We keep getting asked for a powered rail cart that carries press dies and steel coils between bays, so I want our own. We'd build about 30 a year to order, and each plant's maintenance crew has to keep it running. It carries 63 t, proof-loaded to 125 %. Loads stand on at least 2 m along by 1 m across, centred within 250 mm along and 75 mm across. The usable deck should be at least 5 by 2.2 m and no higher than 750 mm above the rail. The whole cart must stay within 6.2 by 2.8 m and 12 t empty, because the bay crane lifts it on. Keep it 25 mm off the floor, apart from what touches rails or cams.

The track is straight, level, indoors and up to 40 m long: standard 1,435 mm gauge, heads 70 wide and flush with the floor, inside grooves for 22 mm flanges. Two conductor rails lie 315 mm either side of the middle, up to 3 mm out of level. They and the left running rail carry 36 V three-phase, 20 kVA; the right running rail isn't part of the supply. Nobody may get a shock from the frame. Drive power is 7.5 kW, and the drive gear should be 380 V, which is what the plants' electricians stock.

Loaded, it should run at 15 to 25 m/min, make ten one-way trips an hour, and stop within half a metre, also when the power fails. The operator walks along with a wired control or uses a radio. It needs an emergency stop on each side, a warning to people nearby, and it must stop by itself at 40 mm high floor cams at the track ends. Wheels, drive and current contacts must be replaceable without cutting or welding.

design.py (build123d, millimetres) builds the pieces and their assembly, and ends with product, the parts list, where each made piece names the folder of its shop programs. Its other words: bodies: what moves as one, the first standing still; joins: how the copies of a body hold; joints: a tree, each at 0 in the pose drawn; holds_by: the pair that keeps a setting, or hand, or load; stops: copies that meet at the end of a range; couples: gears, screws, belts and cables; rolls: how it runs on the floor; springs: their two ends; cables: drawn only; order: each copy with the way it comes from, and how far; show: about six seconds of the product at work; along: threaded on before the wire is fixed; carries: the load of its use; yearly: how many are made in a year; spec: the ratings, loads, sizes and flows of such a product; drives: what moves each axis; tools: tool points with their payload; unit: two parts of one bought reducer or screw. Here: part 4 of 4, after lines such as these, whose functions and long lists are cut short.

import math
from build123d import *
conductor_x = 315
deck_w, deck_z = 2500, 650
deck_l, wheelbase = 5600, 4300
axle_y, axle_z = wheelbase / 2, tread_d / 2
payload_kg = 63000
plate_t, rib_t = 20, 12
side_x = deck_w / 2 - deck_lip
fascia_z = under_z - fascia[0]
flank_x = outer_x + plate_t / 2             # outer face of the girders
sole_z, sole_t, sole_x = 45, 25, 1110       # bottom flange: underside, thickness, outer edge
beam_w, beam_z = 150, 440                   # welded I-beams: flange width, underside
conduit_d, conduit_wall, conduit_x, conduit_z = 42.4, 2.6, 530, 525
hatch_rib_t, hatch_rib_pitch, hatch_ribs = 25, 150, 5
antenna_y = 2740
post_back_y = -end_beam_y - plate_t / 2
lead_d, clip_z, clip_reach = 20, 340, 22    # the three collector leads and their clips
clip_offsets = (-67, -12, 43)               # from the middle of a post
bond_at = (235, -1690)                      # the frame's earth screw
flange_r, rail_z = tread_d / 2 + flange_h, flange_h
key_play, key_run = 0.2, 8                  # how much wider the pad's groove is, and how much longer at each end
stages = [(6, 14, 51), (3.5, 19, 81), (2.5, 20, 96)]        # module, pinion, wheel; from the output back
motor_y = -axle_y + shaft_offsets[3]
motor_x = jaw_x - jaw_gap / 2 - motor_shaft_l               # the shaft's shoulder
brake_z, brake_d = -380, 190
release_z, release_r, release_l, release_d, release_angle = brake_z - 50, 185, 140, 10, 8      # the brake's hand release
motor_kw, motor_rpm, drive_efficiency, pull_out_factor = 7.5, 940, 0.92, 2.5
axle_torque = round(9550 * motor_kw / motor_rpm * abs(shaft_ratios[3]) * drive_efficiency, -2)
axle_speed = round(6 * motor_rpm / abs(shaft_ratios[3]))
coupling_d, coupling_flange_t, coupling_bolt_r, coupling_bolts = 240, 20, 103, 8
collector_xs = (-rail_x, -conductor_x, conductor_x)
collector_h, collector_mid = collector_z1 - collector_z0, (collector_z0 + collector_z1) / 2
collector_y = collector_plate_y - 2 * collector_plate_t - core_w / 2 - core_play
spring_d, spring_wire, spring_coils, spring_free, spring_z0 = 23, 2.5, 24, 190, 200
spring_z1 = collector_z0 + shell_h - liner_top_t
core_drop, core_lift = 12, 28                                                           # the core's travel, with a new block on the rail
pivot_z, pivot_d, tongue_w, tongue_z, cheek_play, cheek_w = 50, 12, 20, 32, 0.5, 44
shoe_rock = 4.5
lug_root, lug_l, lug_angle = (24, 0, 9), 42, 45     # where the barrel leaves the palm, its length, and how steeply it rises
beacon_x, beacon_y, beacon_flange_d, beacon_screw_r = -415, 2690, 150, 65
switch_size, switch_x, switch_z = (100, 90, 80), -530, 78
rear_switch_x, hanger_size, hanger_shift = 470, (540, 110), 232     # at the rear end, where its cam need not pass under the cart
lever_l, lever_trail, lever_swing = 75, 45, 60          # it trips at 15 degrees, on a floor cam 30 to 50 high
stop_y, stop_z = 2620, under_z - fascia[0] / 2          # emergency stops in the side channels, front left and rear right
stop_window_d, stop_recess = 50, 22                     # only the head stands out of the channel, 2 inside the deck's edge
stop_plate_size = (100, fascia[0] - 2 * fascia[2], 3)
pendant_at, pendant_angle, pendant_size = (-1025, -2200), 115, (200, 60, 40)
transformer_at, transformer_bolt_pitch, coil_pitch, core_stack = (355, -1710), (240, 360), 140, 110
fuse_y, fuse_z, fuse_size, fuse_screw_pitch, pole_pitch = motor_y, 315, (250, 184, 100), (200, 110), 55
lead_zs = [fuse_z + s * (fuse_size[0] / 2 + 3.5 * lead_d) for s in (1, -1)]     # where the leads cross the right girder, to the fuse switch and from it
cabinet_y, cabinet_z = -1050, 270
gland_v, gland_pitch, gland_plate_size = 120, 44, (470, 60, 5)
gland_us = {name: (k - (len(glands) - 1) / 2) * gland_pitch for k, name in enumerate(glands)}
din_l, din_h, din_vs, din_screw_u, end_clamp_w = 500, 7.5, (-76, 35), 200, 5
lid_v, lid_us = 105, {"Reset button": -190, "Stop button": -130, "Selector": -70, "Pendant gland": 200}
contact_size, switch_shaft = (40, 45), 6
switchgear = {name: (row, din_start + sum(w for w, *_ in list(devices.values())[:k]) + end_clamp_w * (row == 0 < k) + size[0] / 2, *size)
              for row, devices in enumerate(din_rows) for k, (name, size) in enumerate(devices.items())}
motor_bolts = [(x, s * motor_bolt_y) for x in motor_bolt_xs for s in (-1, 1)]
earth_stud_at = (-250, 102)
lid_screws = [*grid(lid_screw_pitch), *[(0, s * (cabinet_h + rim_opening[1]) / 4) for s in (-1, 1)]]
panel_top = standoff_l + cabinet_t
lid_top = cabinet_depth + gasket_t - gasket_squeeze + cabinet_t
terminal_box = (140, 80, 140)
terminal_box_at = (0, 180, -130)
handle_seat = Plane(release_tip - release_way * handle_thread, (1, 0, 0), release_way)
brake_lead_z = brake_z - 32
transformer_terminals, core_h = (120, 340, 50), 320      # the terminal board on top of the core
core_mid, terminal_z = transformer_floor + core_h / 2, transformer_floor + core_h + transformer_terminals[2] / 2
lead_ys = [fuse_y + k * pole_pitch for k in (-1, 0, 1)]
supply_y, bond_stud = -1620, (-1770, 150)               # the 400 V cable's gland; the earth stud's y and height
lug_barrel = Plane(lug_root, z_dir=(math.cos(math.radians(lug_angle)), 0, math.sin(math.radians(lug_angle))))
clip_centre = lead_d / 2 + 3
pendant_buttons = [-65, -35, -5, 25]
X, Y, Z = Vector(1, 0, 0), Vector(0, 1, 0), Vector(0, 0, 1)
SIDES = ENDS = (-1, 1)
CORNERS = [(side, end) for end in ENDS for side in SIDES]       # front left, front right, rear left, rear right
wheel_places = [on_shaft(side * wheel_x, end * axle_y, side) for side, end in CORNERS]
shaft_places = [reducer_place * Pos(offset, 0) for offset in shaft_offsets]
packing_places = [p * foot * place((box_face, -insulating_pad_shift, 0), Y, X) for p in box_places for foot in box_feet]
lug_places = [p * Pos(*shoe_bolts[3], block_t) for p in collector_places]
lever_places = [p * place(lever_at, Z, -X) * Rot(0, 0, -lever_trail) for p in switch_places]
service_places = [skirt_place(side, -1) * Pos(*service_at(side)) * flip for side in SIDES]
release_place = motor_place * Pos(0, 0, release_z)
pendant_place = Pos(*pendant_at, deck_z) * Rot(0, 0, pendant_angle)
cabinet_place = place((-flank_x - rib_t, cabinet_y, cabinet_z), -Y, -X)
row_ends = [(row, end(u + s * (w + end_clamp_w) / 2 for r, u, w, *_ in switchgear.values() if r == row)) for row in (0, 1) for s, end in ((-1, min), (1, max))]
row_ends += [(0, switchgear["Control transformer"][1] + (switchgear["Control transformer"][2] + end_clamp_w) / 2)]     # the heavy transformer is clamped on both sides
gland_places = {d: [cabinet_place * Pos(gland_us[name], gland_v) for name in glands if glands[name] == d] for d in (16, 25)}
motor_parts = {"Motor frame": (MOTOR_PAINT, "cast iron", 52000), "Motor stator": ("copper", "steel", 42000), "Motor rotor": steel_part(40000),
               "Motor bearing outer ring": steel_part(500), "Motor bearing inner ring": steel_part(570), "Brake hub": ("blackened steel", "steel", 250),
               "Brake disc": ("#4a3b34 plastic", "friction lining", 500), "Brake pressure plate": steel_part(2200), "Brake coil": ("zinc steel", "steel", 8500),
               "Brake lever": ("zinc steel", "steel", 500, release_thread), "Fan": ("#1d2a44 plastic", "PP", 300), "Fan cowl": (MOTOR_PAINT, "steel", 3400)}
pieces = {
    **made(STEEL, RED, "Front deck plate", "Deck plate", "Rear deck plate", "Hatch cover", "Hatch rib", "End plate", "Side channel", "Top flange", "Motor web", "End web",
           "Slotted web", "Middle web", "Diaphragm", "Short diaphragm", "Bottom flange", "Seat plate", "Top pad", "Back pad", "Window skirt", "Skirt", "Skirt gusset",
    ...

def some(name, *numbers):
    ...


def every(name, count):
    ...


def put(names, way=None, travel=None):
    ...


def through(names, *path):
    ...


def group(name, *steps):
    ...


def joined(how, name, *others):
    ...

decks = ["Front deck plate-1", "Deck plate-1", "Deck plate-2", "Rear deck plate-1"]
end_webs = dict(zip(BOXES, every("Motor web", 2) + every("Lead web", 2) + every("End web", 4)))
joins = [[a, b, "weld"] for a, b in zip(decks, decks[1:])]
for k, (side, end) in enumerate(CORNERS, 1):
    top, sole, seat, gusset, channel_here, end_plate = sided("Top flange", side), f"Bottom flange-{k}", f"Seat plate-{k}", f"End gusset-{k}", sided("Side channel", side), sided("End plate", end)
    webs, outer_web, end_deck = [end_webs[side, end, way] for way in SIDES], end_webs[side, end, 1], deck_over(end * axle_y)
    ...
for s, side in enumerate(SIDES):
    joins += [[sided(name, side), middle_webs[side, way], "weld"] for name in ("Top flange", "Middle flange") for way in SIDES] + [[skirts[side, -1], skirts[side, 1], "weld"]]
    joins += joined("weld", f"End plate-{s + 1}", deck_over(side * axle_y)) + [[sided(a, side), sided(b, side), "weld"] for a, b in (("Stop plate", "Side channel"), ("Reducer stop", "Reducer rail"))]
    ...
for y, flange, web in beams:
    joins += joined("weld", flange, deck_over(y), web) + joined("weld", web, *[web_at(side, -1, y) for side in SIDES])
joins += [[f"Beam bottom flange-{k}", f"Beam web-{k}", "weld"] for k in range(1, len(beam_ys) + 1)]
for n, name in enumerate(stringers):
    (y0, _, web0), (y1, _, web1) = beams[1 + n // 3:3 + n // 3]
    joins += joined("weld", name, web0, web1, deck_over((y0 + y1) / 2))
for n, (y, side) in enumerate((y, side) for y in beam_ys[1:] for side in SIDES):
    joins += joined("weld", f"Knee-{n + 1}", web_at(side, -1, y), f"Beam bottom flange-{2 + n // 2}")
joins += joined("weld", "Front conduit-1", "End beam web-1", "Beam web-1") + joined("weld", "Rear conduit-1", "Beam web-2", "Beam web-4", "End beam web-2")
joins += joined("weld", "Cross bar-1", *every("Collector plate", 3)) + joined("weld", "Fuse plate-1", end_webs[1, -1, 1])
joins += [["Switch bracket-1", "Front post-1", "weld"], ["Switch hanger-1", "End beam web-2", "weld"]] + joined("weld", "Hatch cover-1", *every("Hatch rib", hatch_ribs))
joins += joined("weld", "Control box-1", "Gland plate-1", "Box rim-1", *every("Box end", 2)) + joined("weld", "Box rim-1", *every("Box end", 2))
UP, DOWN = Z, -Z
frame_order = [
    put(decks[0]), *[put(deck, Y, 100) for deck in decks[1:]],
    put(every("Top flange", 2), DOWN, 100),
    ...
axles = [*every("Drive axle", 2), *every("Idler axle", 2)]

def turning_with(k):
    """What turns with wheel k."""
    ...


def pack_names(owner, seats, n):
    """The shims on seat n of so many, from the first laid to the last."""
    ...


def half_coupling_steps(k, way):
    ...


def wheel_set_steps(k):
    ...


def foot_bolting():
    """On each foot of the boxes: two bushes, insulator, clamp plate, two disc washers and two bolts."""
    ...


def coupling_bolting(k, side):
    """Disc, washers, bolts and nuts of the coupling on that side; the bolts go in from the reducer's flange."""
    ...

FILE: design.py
for k in range(1, 5):
    joins += joined("press", axles[k - 1], f"Wheel-{k}", *some("Wheel bearing inner ring", 2 * k - 1, 2 * k))
    joins += joined("press", f"Coupling hub-{k}", axles[k - 1] if k < 3 else "Output shaft-1")
joins += [[f"Box seal-{n}", f"Bearing box-{n}", "press"] for n in range(1, 9)] + [[f"Cover seal-{k}", f"Seal cover-{k}", "press"] for k in (1, 2)]
joins += [[f"Foot key-{m}", f"Bearing box-{(m + 1) // 2}", "press"] for m in range(1, len(packing_places) + 1)]
joins += [["Input jaw hub-1", "Input shaft-1", "press"], ["Motor jaw hub-1", "Motor rotor-1", "press"]]

reducer_copies = ["Reducer lower case-1", "Reducer upper case-1", "Output shaft-1", "Third shaft-1", "Second shaft-1", "Input shaft-1", "Input cover-1", *every("Output cover", 2),
                  *every("Third shaft cover", 2), *every("Small cover", 3),
                  *[copy for size, count in (("Output", 2), ("Third", 2), ("Small", 4)) for race in ("outer", "inner") for copy in every(f"{size} bearing {race} ring", count)]]
motor_copies = [copy for name in motor_parts for copy in every(name, 2 if "bearing" in name else 1)]
drive_order = [
    group("motor", put(motor_copies), put("Motor key-1", Y, 30), put("Motor jaw hub-1", X, 100), put("Spider-1", X, 50), put("Motor plate-1", DOWN, 50),
          *[through(some(name, *pair), (0, 0, 1), (0, 80 * end, 0)) for name in ("Washer M12", "Motor foot nut") for end, pair in zip(ENDS, ((1, 3), (2, 4)))],
          put(every("Motor foot screw", 4), DOWN, 70)),
    *[through(layer, (60, -90, 0), UP * 700) for layer in zip(*[pack_names("Motor", len(motor_bolts), n) for n in range(1, len(motor_bolts) + 1)])],
    through("@motor", (0, 0, 2), (420, 0, 0), (0, -120, 0), (0, 0, 700)),
    *[through(every(name, 4), (0, 0, 315), (70, -50, 0), (0, 0, 400)) for name in ("Washer M16", "Motor plate bolt")],
    *[put(layer, UP, 700) for layer in zip(*[pack_names("Reducer", len(SIDES), n) for n in (1, 2)])],
    group("reducer", put(reducer_copies), *half_coupling_steps(3, -X), *half_coupling_steps(4, X), put("Input key-1", Y, 30), put("Input jaw hub-1", -X, 100)),
    through("@reducer", (40, 0, 0), (0, 0, 700)),
    put(every("Washer M20", 4), UP, 20), put(every("Reducer bolt", 4), UP, 70),
    put("Coupling guard-1", UP, 700), put(every("Guard screw", 4), UP, 30),
    through("Brake handle-1", Plane(release_place * Location(handle_seat)).z_dir * 40, X * -400),
    *[step for k, (side, end) in enumerate(CORNERS, 1)      # each rises clear of the back pads, goes in on their keys and slides up on those of the top pads
      for step in (group(f"wheel set {k}", *wheel_set_steps(k)), through(f"@wheel set {k}", DOWN * (key_run - 1), Y * (key_run * end), DOWN * 600))],
    *foot_bolting(),
    *[step for k, side in enumerate(SIDES) for step in coupling_bolting(k, side)],
]


# ================================================================ collectors and electrics
def shoe_washers(k):
    return [*some("Block washer", 3 * k - 2, 3 * k - 1, 3 * k), f"Spring washer-{k}"]


def shoe_copies(k):
    return [*shoe_washers(k), f"Shoe plate-{k}", *some("Shoe cheek", 2 * k - 1, 2 * k), f"Contact block-{k}", *some("Block bolt", 3 * k - 2, 3 * k - 1, 3 * k), f"Cable lug-{k}", f"Lug bolt-{k}", f"Shoe pin-{k}", f"Shoe clip-{k}"]


def collector_steps(k):
    return [
        group(f"shell {k}", put(f"Collector shell-{k}"), put(f"Shell cap-{k}", UP, 30), put(f"Liner-{k}", Y, 80), put(f"Liner screw-{k}", UP, 30)),
        group(f"core {k}", put(f"Shoe plate-{k}"), put(some("Shoe cheek", 2 * k - 1, 2 * k), UP, 30), put(f"Contact block-{k}", DOWN, 30), put(f"Cable lug-{k}", UP, 60), put(shoe_washers(k), UP, 60),
              put([*some("Block bolt", 3 * k - 2, 3 * k - 1, 3 * k), f"Lug bolt-{k}"], UP, 40), put(f"Collector core-{k}", UP, 60), put(f"Shoe pin-{k}", -X, 60), put(f"Shoe clip-{k}", UP, 12),
              put(f"Stop pin-{k}", Y, 30), put(f"Collector spring-{k}", UP, 140)),
        put(f"Insulating sheet-{k}", -Y, 50), through(f"@core {k}", (0, -60, 0), (0, 0, -400)), through(f"@shell {k}", (0, -140, 0), (0, 0, -400)),
        put(some("Collector bolt", *range(4 * k - 3, 4 * k + 1)), -Y, 40)]


for k in (1, 2, 3):
    joins += joined("weld", f"Shoe plate-{k}", *some("Shoe cheek", 2 * k - 1, 2 * k)) + [[f"Shell cap-{k}", f"Collector shell-{k}", "weld"], [f"Stop pin-{k}", f"Collector core-{k}", "press"]]
joins += joined("press", "Control box-1", *every("Standoff", 4), "Earth stud-1") + [["Earth stud-2", "Box lid-1", "press"], ["Box gasket-1", "Box lid-1", "glue"], ["Hatch seal-1", "Hatch cover-1", "glue"]]
joins += [[f"End clamp-{k}", f"DIN rail-{row + 1}", "clamp"] for k, (row, _) in enumerate(row_ends, 1)] + [[f"Edge guard-{k}", f"Slotted web-{k}", "press"] for k in (1, 2)]
joins += joined("press", "Panel-1", *every("Rail nut", 4)) + [[f"Grommet-{k}", f"Beacon bracket-{k}", "press"] for k in (1, 2)]
joins += [[f"Grommet-{k}", end_webs[side, side, way], "press"] for k, (side, way) in enumerate(((side, way) for side in SIDES for way in (-1, 1)), 3)]
joins += [[f"Lead guard-{k}", f"Lead web-{(k + 1) // 2}", "press"] for k in range(1, 5)]
joins += joined("press", "Front conduit-1", *some("Conduit bush", 1, 2)) + joined("press", "Rear conduit-1", *some("Conduit bush", 3, 4))
joins += [[f"{name}-1", f"DIN rail-{row + 1}", "snap"] for name, (row, *_) in switchgear.items()] + [["Pendant-1", decks[0], "rests"]]

OUT = -X        # out of the control box
electric_order = [
    *[through(some("Conduit bush", k, k + 2), Y * (100 * end), X * 30, DOWN * 650) for k, end in enumerate(ENDS, 1)], put("Edge guard-1", X, 30), put("Edge guard-2", OUT, 30),
    put(some("Lead guard", 1, 2), -X, 30), put(some("Lead guard", 3, 4), X, 30),
    *[through(some("Grommet", *pair), X * (100 * way), DOWN * 650) for way, pair in zip(SIDES, ((4, 5), (3, 6)))],
    *[step for k, side in enumerate(SIDES, 2) for step in (through(f"Stop contacts-{k}", X * (-80 * side), DOWN * 650), put(f"Stop button-{k}", X * side, 40))],
    *[through(every(name, 4), Y * 95, UP * 400) for name in ("Cable clip", "Clip screw")],
    *[through(f"Grommet-{k}", UP * 10, Y * (-110 * end), DOWN * 600) for k, end in enumerate(ENDS, 1)],
    *[put([f"Beacon base-{k}", f"Beacon lamp-{k}"], DOWN, 500) for k in (1, 2)], put(every("Beacon screw", 6), DOWN, 30),
    *[step for k in (1, 2, 3) for step in collector_steps(k)],
    through("Fuse switch-1", (20, 0, 0), (0, 0, -40), (400, 0, 0)), put(every("Fuse screw", 4), X, 80),
    put(["Transformer core-1", *every("Transformer coil", 3), "Transformer case-1", "Transformer lid-1"], UP, 700),
    put(some("Washer M12", 5, 6, 7, 8), UP, 20), put(every("Transformer bolt", 4), UP, 40),
    put("Earth lug-1", UP, 700), put("Earth screw-1", UP, 30),
    group("control box", put("Control box-1"), put("Gland plate-1", -OUT, 30), *[put(f"Box end-{k}", Y * -s, 30) for k, s in enumerate(SIDES, 1)], put("Box rim-1", OUT, 30),
          put([*every("Standoff", 4), "Earth stud-1"], -OUT, 30), put([name for d, places in gland_places.items() for name in every(f"Gland M{d}", len(places))], OUT, 200), put("Earth nut-1", OUT, 30),
          group("panel", put("Panel-1"), put(every("Rail nut", 4), -OUT, 30), put(every("DIN rail", 2), OUT, 30), put(every("Rail screw", 4), OUT, 30), put("End clamp-5", Y, 120),
                *[put([f"{name}-1" for name in list(switchgear)[k::2]], OUT, 30) for k in (0, 1)], put(some("End clamp", 1, 3), Y, 30), put(some("End clamp", 2, 4), -Y, 30)),
          put("@panel", OUT, 200), put(every("Panel screw", 4), OUT, 30)),
    put("@control box", OUT, 400), put(every("Cabinet screw", 4), OUT, 30),
    group("lid", put("Box lid-1"), put("Earth stud-2", OUT, 30), put(["Stop contacts-1", "Reset contacts-1", "Selector contacts-1", "Knob nut-1", "Gland nut-1", "Earth nut-2", "Box gasket-1"], -OUT, 30),
          put(["Stop button-1", "Reset button-1", "Selector knob-1", "Main switch knob-1", "Pendant gland-1"], OUT, 30)),
    put("@lid", OUT, 300), put(every("Lid screw", len(lid_screws)), OUT, 30),
    *[put(names, Plane(p).z_dir, 30) for k, p in enumerate(service_places, 1) for names in (f"Service cover-{k}", some("Service bolt", *range(4 * k - 3, 4 * k + 1)))],
    *[step for k, end in enumerate(ENDS, 1) for step in (put([f"Limit switch-{k}", f"Switch lever-{k}"], Y * end, 150), put(some("Switch screw", 2 * k - 1, 2 * k), Y * end, 100))],
    put("Antenna-1", UP, 50),
    group("hatch", put("Hatch cover-1"), put(every("Hatch rib", hatch_ribs), DOWN, 50), put("Hatch seal-1", UP, 30)), put("@hatch", UP, 200), put(every("Hatch screw", 6) + every("Hatch plug", 2), UP, 50),
    put(["Pendant-1", *every("Pendant button", len(pendant_buttons)), "Pendant stop-1"], UP, 50),
]


# ================================================================ cables
def above_floor(point):
    return [round(v, 2) for v in Vector(point) + Z * rail_z]


def cable(d, *points, finish="black rubber", first="frame", hanging=()):
    """A cable from corner to corner, bent to 3.5 diameters, then hanging freely through more points; its first point may ride on a moving body."""
    points = [Vector(p) for p in points]
    ways = [(b - a).normalized() for a, b in zip(points, points[1:])]
    stations = [(points[0], ways[0])]
    for p, before, after in zip(points[1:], ways, ways[1:]):
        tangent = 3.5 * d * math.tan(math.radians(before.get_angle(after)) / 2)
        stations += [(p - before * tangent, before), (p + after * tangent, after)]
    free = [points[-1], *map(Vector, hanging)]
    stations += [(points[-1], ways[-1]), *[(p, (after - before).normalized()) for before, p, after in zip(free, free[1:], free[2:] + free[-1:])]]
    return {"d": d, "finish": finish, "through": [["frame" if k else first, above_floor(p), [round(v, 3) for v in way]] for k, (p, way) in enumerate(stations)]}


def in_box(*points):
    return [(cabinet_place * Pos(*p)).position for p in points]


def terminal(name, end, du=0, w=45):
    """A point on the upper (1) or lower (-1) face of a device in the control box."""
    row, u, _, h, _ = switchgear[name]
    return u + du, din_vs[row] + end * h / 2, w


PHASES = ((-14, "yellow"), (0, "green"), (14, "red"))     # each pole's place on its device, and its wire


def jumper(a, b, end, crossed=False, w=36):
    """Three 4 mm2 wires between neighbouring devices; crossed, they swap two phases."""
    ends = [(terminal(a, end, du, w + 6 * k), terminal(b, end, -du if crossed else du, w + 6 * k)) for k, (du, _) in enumerate(PHASES)]
    return [cable(3.5, *in_box(p, (p[0], p[1] + end * 16, p[2]), (q[0], q[1] + end * 16, q[2]), q), finish=f"{colour} plastic") for (p, q), (_, colour) in zip(ends, PHASES)]


strip_top, strip_bottom = (terminal("Terminal strip", end)[1] for end in (1, -1))


def to_strip(name, d, w, du=0, finish="grey plastic"):
    u, v, _ = terminal(name, 1, du)
    return cable(d, *in_box((u, v, w), (u, strip_bottom, w)), finish=finish)


def link(a, b, w=45, drop=17):
    """A wire between the lower faces of two devices of one row."""
    (u0, v, _), (u1, _, _) = a, b
    return cable(4, *in_box((u0, v, w), (u0, v - drop, w), (u1, v - drop, w), (u1, v, w)), finish="grey plastic")


def from_gland(name, d, *points, w=72):
    """From the top of the upper row out through its gland and across the girder, then on through the points."""
    u, first = gland_us[name], Vector(points[0])
    return cable(d, *in_box((u, strip_top, w), (u, gland_v, w)), (first.X, cabinet_y - u, cabinet_z + gland_v), *points)


def in_conduit(name, d, end, dx, dz, out_y, *points):
    """From its gland up into one of the conduits, in its own lane, out of the far end to out_y, and on through the points."""
    x, z = dx - conduit_x, conduit_z + dz
    return from_gland(name, d, (x, cabinet_y - gland_us[name] + (82 if end > 0 else -150), z), (x, end * out_y, z), *points)


def shoe_cable(k, rise, rise_z, *points):
    """Up from the lug of shoe k by rise, through the points, up from rise_z through its clip behind the right post, and across the girder to the fuse switch."""
    barrel = lug_places[k - 1] * Location(lug_barrel)
    x, lane, y, z = conductor_x + clip_offsets[k - 1] + clip_reach, lead_x + (k - 2) * (lead_d + 2), fuse_y + (2 - k) * pole_pitch, lead_zs[0]
    return cable(lead_d, *[(barrel * Pos(0, 0, lug_l + n)).position for n in (0, rise)], *points, (x, clip_y, rise_z), (x, clip_y, clip_z + 60), (lane, -2260 - 20 * k, z),
                 (lane, y, z), (fuse_x, y, z), (fuse_x, y, fuse_z + fuse_size[0] / 2), first=f"shoe {k}")


def lid_link(a, b):
    return cable(4, *in_box((lid_us[a] + contact_size[0] / 2, lid_v, loom_w), (lid_us[b] - contact_size[0] / 2, lid_v, loom_w)), finish="grey plastic")


fuse_x, lead_x, clip_y = flank_x + rib_t + 35, 512, post_back_y + clip_centre
lv_z, riser_x = sole_z + terminal_z, 553
hv_x, lv_x = (transformer_at[0] + s * transformer_terminals[0] / 2 for s in SIDES)
motor_box_x, motor_box_y, motor_box_z = motor_x + terminal_box_at[2], motor_y + terminal_box[0] / 2, axle_z + terminal_box_at[1] - 5
ledge_z, stop_x, switch_top = beam_z + plate_t + 9, side_x - stop_recess - stop_plate_size[2] - contact_size[1], switch_z + switch_size[1] / 2
pendant_tail, pendant_lead = ((pendant_place * Pos(pendant_size[0] / 2 + n, 0, pendant_size[2] / 2)).position for n in (30, 75))
pendant_u, reset_u, loom_w = lid_us["Pendant gland"], lid_us["Reset button"], 135
strip_front = panel_top + din_h + switchgear["Terminal strip"][4]
# Supply rails:
#   36 V three-phase, 200 A (670 A for the 2 s of a laden start): floor rails, brass blocks, lugs, three 95 mm2 leads, 250 A fuse switch, transformer primary.
#     The fuse switch, behind the right service cover, takes a padlock and makes all dead but what stands on the rails: the shoes with their leads, and the wheel sets.
#     Those are made dead by the lockable three-pole 400 A isolator beside the track, which is bought with each cart and not drawn.
#   380 V three-phase, 18 A: the transformer's 400 V tap, 4 x 6 mm2 straight to the shrouded terminals of the main switch, then motor breaker, main contactor,
#     forward or reverse contactor, soft starter, terminal strip, 4 x 4 mm2, motor. Panel and strip are dead with the main switch off, and the lid comes off only then.
#     The starter holds 60 A, which gives 1.2 times rated torque: 25 kN against 11 kN of rolling resistance. Shoes, leads and transformer then drop 13 %, to 347 V.
#     This rail is unearthed and closed in from the windings on. The insulation monitor, behind the main switch, measures it against the frame, windings and motor included.
#   Earth: the fourth cores bond motor and transformer to the studs of box and lid, and a lead bonds them to the frame, on a masked spot; the reducer is bolted to the frame.
#     Each wheel set, with its boxes and its half of a coupling, lies at the voltage of its own rail and is insulated from frame, reducer and the other wheels.
#   170 V DC, 0.5 A: 1 A brake fuse behind the direction contactors, brake contactor, brake rectifier, 2 x 1 mm2, brake coil. Without it the springs set the brake.
#     The starter's run relay feeds the brake contactor's coil, so the brake lifts only while the starter drives the motor.
#   36 V AC, 4 A: 1 A control fuse behind the main switch, control transformer, 4 A secondary fuse; feeds the contactor coils, soft starter, insulation monitor,
#     pendant (7 x 1 mm2), radio receiver (coax to the antenna), both beacons, both limit switches and the stop buttons in the side channels (3 x 1 mm2 each).
#     Its other pole is bonded to the earth stud, and every coil lies on that pole: a fault to the frame blows the fuse and stops the cart.
#     The starter's six-core cable carries its supply, its run input from the auxiliary contacts of the two direction contactors, and its fault relay.
# Stop chain, in series with the main contactor's coil: the three fixed stop buttons, the pendant's, the breaker's trip contact, the starter's fault relay,
#   the insulation monitor's relay, whose other contact sounds the beacons, and the radio's stop relay.
#   The selector gives the commands to the pendant, and then bridges that relay, or to the radio, whose handset is not drawn. The reset button, or the start button of
#   the station in command, latches the chain. Each limit switch opens the coil of its own direction's contactor, and the phase monitor opens both without unlatching.
# Every wire to the lid has a loop, long enough to stand the lid on the floor.
# But for the motor's three phases, the wires between two devices in the box are drawn as one cable, and the ties that hold cables to the beams are not drawn
cables = [
    shoe_cable(1, 105, 262, (-505, -2600, 220), (-495, -2600, clip_z + clip_reach), (-495, clip_y, clip_z + clip_reach), (-240, clip_y, clip_z + clip_reach), (-120, clip_y, 262)),
    shoe_cable(2, 85, 236, (-165, clip_y, 236)),
    shoe_cable(3, 85, 255, (465, clip_y, 190)),
    *[cable(lead_d, (fuse_x, y, fuse_z - fuse_size[0] / 2), (fuse_x, y, lead_zs[1]), (riser_x, y, lead_zs[1]), (riser_x, y, lv_z), (lv_x, y, lv_z)) for y in lead_ys],
    from_gland("supply", 16, (-560, -1480, 420), (-470, -1525, 505), (-300, -1450, ledge_z), (20, -1450, ledge_z), (120, -1530, ledge_z), (170, supply_y, lv_z), (hv_x, supply_y, lv_z), w=80),
    cable(6, (bond_at[0], bond_stud[0], sole_z + bond_stud[1] - 4), (bond_at[0], bond_stud[0], sole_z + 3), (bond_at[0], bond_at[1] - 21, sole_z + 3), finish="green plastic"),
    from_gland("motor", 14, (motor_box_x + 20, -1330, motor_box_z), (motor_box_x + 20, motor_box_y, motor_box_z)),
    from_gland("brake", 8, (motor_box_x - 35, -1330, motor_box_z), (motor_box_x - 35, motor_box_y, motor_box_z)),
    cable(5, (motor_box_x - terminal_box[2] / 2, motor_y, 430), (motor_x + brake_lead_z, motor_y, 430), (motor_x + brake_lead_z, motor_y, axle_z + brake_d / 2)),
    in_conduit("front beacon", 8, -1, 6, -4, 2560, (beacon_x, -beacon_y, stop_z), (beacon_x, -beacon_y, fascia_z)),
    in_conduit("front limit", 8, -1, -6, -4, 2530, (switch_x + 20, -2510, switch_top)),
    in_conduit("front stop", 8, -1, 0, 7, 2540, (-conduit_x, -stop_y, stop_z), (-stop_x, -stop_y, stop_z)),
    in_conduit("rear stop", 8, 1, -6, 6, 2545, (300, 2545, conduit_z + 6), (450, stop_y, stop_z), (stop_x, stop_y, stop_z)),
    in_conduit("rear limit", 8, 1, 6, 6, 2525, (rear_switch_x - 20, 2525, conduit_z + 6), (rear_switch_x - 20, 2525, switch_top)),
    in_conduit("rear beacon", 8, 1, -6, -6, 2600, (beacon_x, beacon_y, stop_z), (beacon_x, beacon_y, fascia_z)),
    in_conduit("antenna", 5, 1, 6, -6, 2570, (0, 2570, conduit_z - 6), (0, antenna_y, conduit_z - 6), (0, antenna_y, deck_z - 24)),
    cable(12, *in_box((132, din_vs[1], strip_front), (132, din_vs[1], 140), (-10, 20, 140), (-10, lid_v, 100), (pendant_u, lid_v, 100), (pendant_u, lid_v, 200)),
          hanging=[(-1205, -1330, 340), (-1205, -1560, 255), (-1235, -1780, 300), (-1272, -1910, 470), (-1268, -1985, deck_z - 10), (-1205, -2025, deck_z + 24), pendant_lead, pendant_tail]),
    # inside the control box
    *[cable(3.5, *in_box(terminal("Main switch", -1, du + 4), terminal("Motor breaker", 1, du)), finish=f"{colour} plastic") for du, colour in PHASES],
    link(terminal("Main switch", -1, -14), terminal("Terminal strip", -1, 155), 62),
    *jumper("Motor breaker", "Main contactor", -1), *jumper("Main contactor", "Forward contactor", 1), *jumper("Forward contactor", "Reverse contactor", 1, w=56),
    *jumper("Forward contactor", "Reverse contactor", -1, crossed=True), *jumper("Reverse contactor", "Soft starter", -1, w=56),
    *[to_strip("Soft starter", 3.5, 45, du, f"{colour} plastic") for du, colour in PHASES],
    *[to_strip(name, 4, 27) for name in ("Control fuse", "Secondary fuse", "Insulation monitor", "Phase monitor", "Brake fuse", "Brake contactor", "Brake rectifier",
                                         "Reverse contactor", "Forward contactor", "Main contactor")],
    to_strip("Soft starter", 6, 27), link(terminal("Soft starter", -1, -14), terminal("Brake contactor", -1), 30),
    to_strip("Insulation monitor", 3, 45, finish="green plastic"),
    cable(4, *in_box(terminal("Motor breaker", 1, -18, 27), (203, -20, 27), (184, -1, 27), (184, strip_bottom, 27)), finish="grey plastic"),
    link(terminal("Control fuse", -1), terminal("Control transformer", -1, 20)), link(terminal("Control transformer", -1), terminal("Secondary fuse", -1), 60),
    link(terminal("Brake fuse", -1, -9), terminal("Brake contactor", -1)), link(terminal("Brake contactor", -1, -4), terminal("Brake rectifier", -1, 6), 58),
    cable(3, *in_box(terminal("Control transformer", 1, -30), (-229, -12, 45), (-256, -12, 45), (-256, 30, 45), (-256, 70, 11), (-256, 88, 11), (-251, 99, 11)), finish="green plastic"),
    link(terminal("Radio receiver", -1, 20), terminal("Terminal strip", -1, -160)),
    lid_link("Reset button", "Stop button"), lid_link("Stop button", "Selector"),
    cable(6, *in_box((reset_u, lid_v - contact_size[0] / 2, loom_w), (reset_u, -60, loom_w), (-40, -60, loom_w), (-40, -14, loom_w), (-140, -14, loom_w), (-140, -14, 72), (-140, strip_bottom, 72)),
          finish="grey plastic"),
    cable(4, *in_box((*earth_stud_at, 16), (*earth_stud_at, 40), (-225, 82, 40), (-132, 82, 40), (-132, strip_top, 40)), finish="green plastic"),
    cable(4, *in_box(*[(earth_stud_at[0] + du, earth_stud_at[1] + dv, w) for du, dv, w in ((0, 0, lid_top - 16), (0, 0, 112), (-14, -225, 112), (-14, -225, 24), (-14, -60, 24), (-14, -20, 5), (-3.5, -5, 5))]),
          finish="green plastic"),
]

# ================================================================ product
drive_copies = [*turning_with(1), *turning_with(2), "Output shaft-1", *every("Output bearing inner ring", 2), *every("Coupling key", 4), *every("Coupling hub", 4),
                *every("Coupling sleeve", 4), *every("Coupling bolt", 2 * coupling_bolts), *every("Coupling nut", 2 * coupling_bolts), *every("Coupling disc", 2),
                *every("Coupling bush", 4 * coupling_bolts), *every("Coupling washer", 4 * coupling_bolts)]
rotor_copies = ["Motor rotor-1", *every("Motor bearing inner ring", 2), "Brake hub-1", "Brake disc-1", "Fan-1", "Motor key-1", "Motor jaw hub-1", "Spider-1", "Input jaw hub-1",
                "Input key-1", "Input shaft-1", *some("Small bearing inner ring", 3, 4)]
shaft_names = ["drive axle", "third shaft", "second shaft", "motor rotor"]
shaft_copies = ["Output shaft-1", "Third shaft-1", "Second shaft-1", "Input shaft-1"]
wheel_joints = ["drive axle", "drive axle", "left idler", "right idler"]


def hinge(name, at, on="frame", **more):
    return {"name": name, "type": "hinge", "on": on, "moves": name, "at": above_floor(at), "axis": [1, 0, 0], **more}


def riding(lift, rock):
    return {f"{name} {k}": value for name, value in (("collector", lift), ("shoe", rock)) for k in (1, 2, 3)}


product = {
    "name": "Rail-powered transfer cart",
    "yearly": 30,
    "pieces": pieces,
    "bodies": {
        "frame": [decks[0]], "drive axle": drive_copies, "third shaft": ["Third shaft-1", *every("Third bearing inner ring", 2)],
        "second shaft": ["Second shaft-1", *every("Small bearing inner ring", 2)], "motor rotor": rotor_copies, "left idler": turning_with(3), "right idler": turning_with(4),
        **{f"collector {k}": [f"Collector core-{k}", f"Stop pin-{k}"] for k in (1, 2, 3)}, **{f"shoe {k}": shoe_copies(k) for k in (1, 2, 3)},
        **{f"limit lever {k}": [f"Switch lever-{k}"] for k in (1, 2)}, "brake lever": ["Brake lever-1", "Brake handle-1"],
    },
    "joins": joins,
    "joints": [
        *[hinge(name, p.position) for name, p in zip(shaft_names, shaft_places)],
        *[hinge(name, p.position) for name, p in zip(wheel_joints[2:], wheel_places[2:])],
        *[{"name": f"collector {k}", "type": "slide", "on": "frame", "moves": f"collector {k}", "at": above_floor((x, collector_y, collector_mid)), "axis": [0, 0, 1], "range": [-core_drop, core_lift], "holds_by": "load"}
          for k, x in enumerate(collector_xs, 1)],      # the rail, which isn't drawn, holds each core up against its spring and each shoe level
        *[hinge(f"shoe {k}", (x, collector_y, pivot_z), f"collector {k}", range=[-shoe_rock, shoe_rock], holds_by="load") for k, x in enumerate(collector_xs, 1)],
        *[hinge(f"limit lever {k}", p.position, range=sorted((0, -end * lever_swing)), holds_by=[f"Switch lever-{k}", f"Limit switch-{k}"])
          for k, (p, end) in enumerate(zip(lever_places, ENDS), 1)],      # a spring in the switch returns the lever, and a floor cam trips it
        hinge("brake lever", release_place.position, axis=[0, -1, 0], range=[0, release_angle], holds_by="hand"),      # the springs in the brake return it
    ],
    "stops": [stop for k in (1, 2, 3) for travel, rock in ((-core_drop, -shoe_rock), (core_lift, shoe_rock))
              for stop in ({"joint": f"collector {k}", "at": travel, "between": [f"Stop pin-{k}", f"Insulating sheet-{k}"]},
                           {"joint": f"shoe {k}", "at": rock, "between": [f"Shoe plate-{k}", f"Collector core-{k}"]})],
    "couples": [{"follows": shaft_names[k + 1], "drive": shaft_names[k], "ratio": -wheel / pinion, "between": [shaft_copies[k + 1], shaft_copies[k]], "unit": True} for k, (_, pinion, wheel) in enumerate(stages)],
    "springs": [{"copy": f"Collector spring-{k}", "from": [f"collector {k}", above_floor((x, collector_y, spring_z0))], "to": ["frame", above_floor((x, collector_y, spring_z1))]} for k, x in enumerate(collector_xs, 1)],
    "rolls": {"along": [0, 1, 0], "wheels": [[joint, f"Wheel-{k}"] for k, joint in enumerate(wheel_joints, 1)], "driven_by": "drive axle"},
    "drives": [{"joint": "drive axle", "by": ["Motor stator-1", "Motor rotor-1"], "rated": axle_torque, "peak": pull_out_factor * axle_torque, "speed": axle_speed, "brake": True}],
    "tools": [{"on": decks[1], "at": above_floor((0, 0, deck_z)), "payload_kg": payload_kg}],
    "carries": [{"on": decks, "newtons": round(payload_kg * 9.81)}],
    "cables": cables,
    "order": frame_order + drive_order + electric_order,
    "show": [{"light": True, "seconds": 0.5}, {"move": {"drive axle": 115, **riding(8, 4)}, "seconds": 1.4}, {"move": {"drive axle": 230, **riding(0, 0)}, "seconds": 1.4},
             {"move": {"limit lever 1": 25}, "seconds": 0.5}, {"move": {"drive axle": 0, "limit lever 1": 0}, "seconds": 2.6}],
    "spec": {"size": [deck_l, deck_w, None], "grams": 10800000, "volts": 380, "watts": 1000 * motor_kw},
}
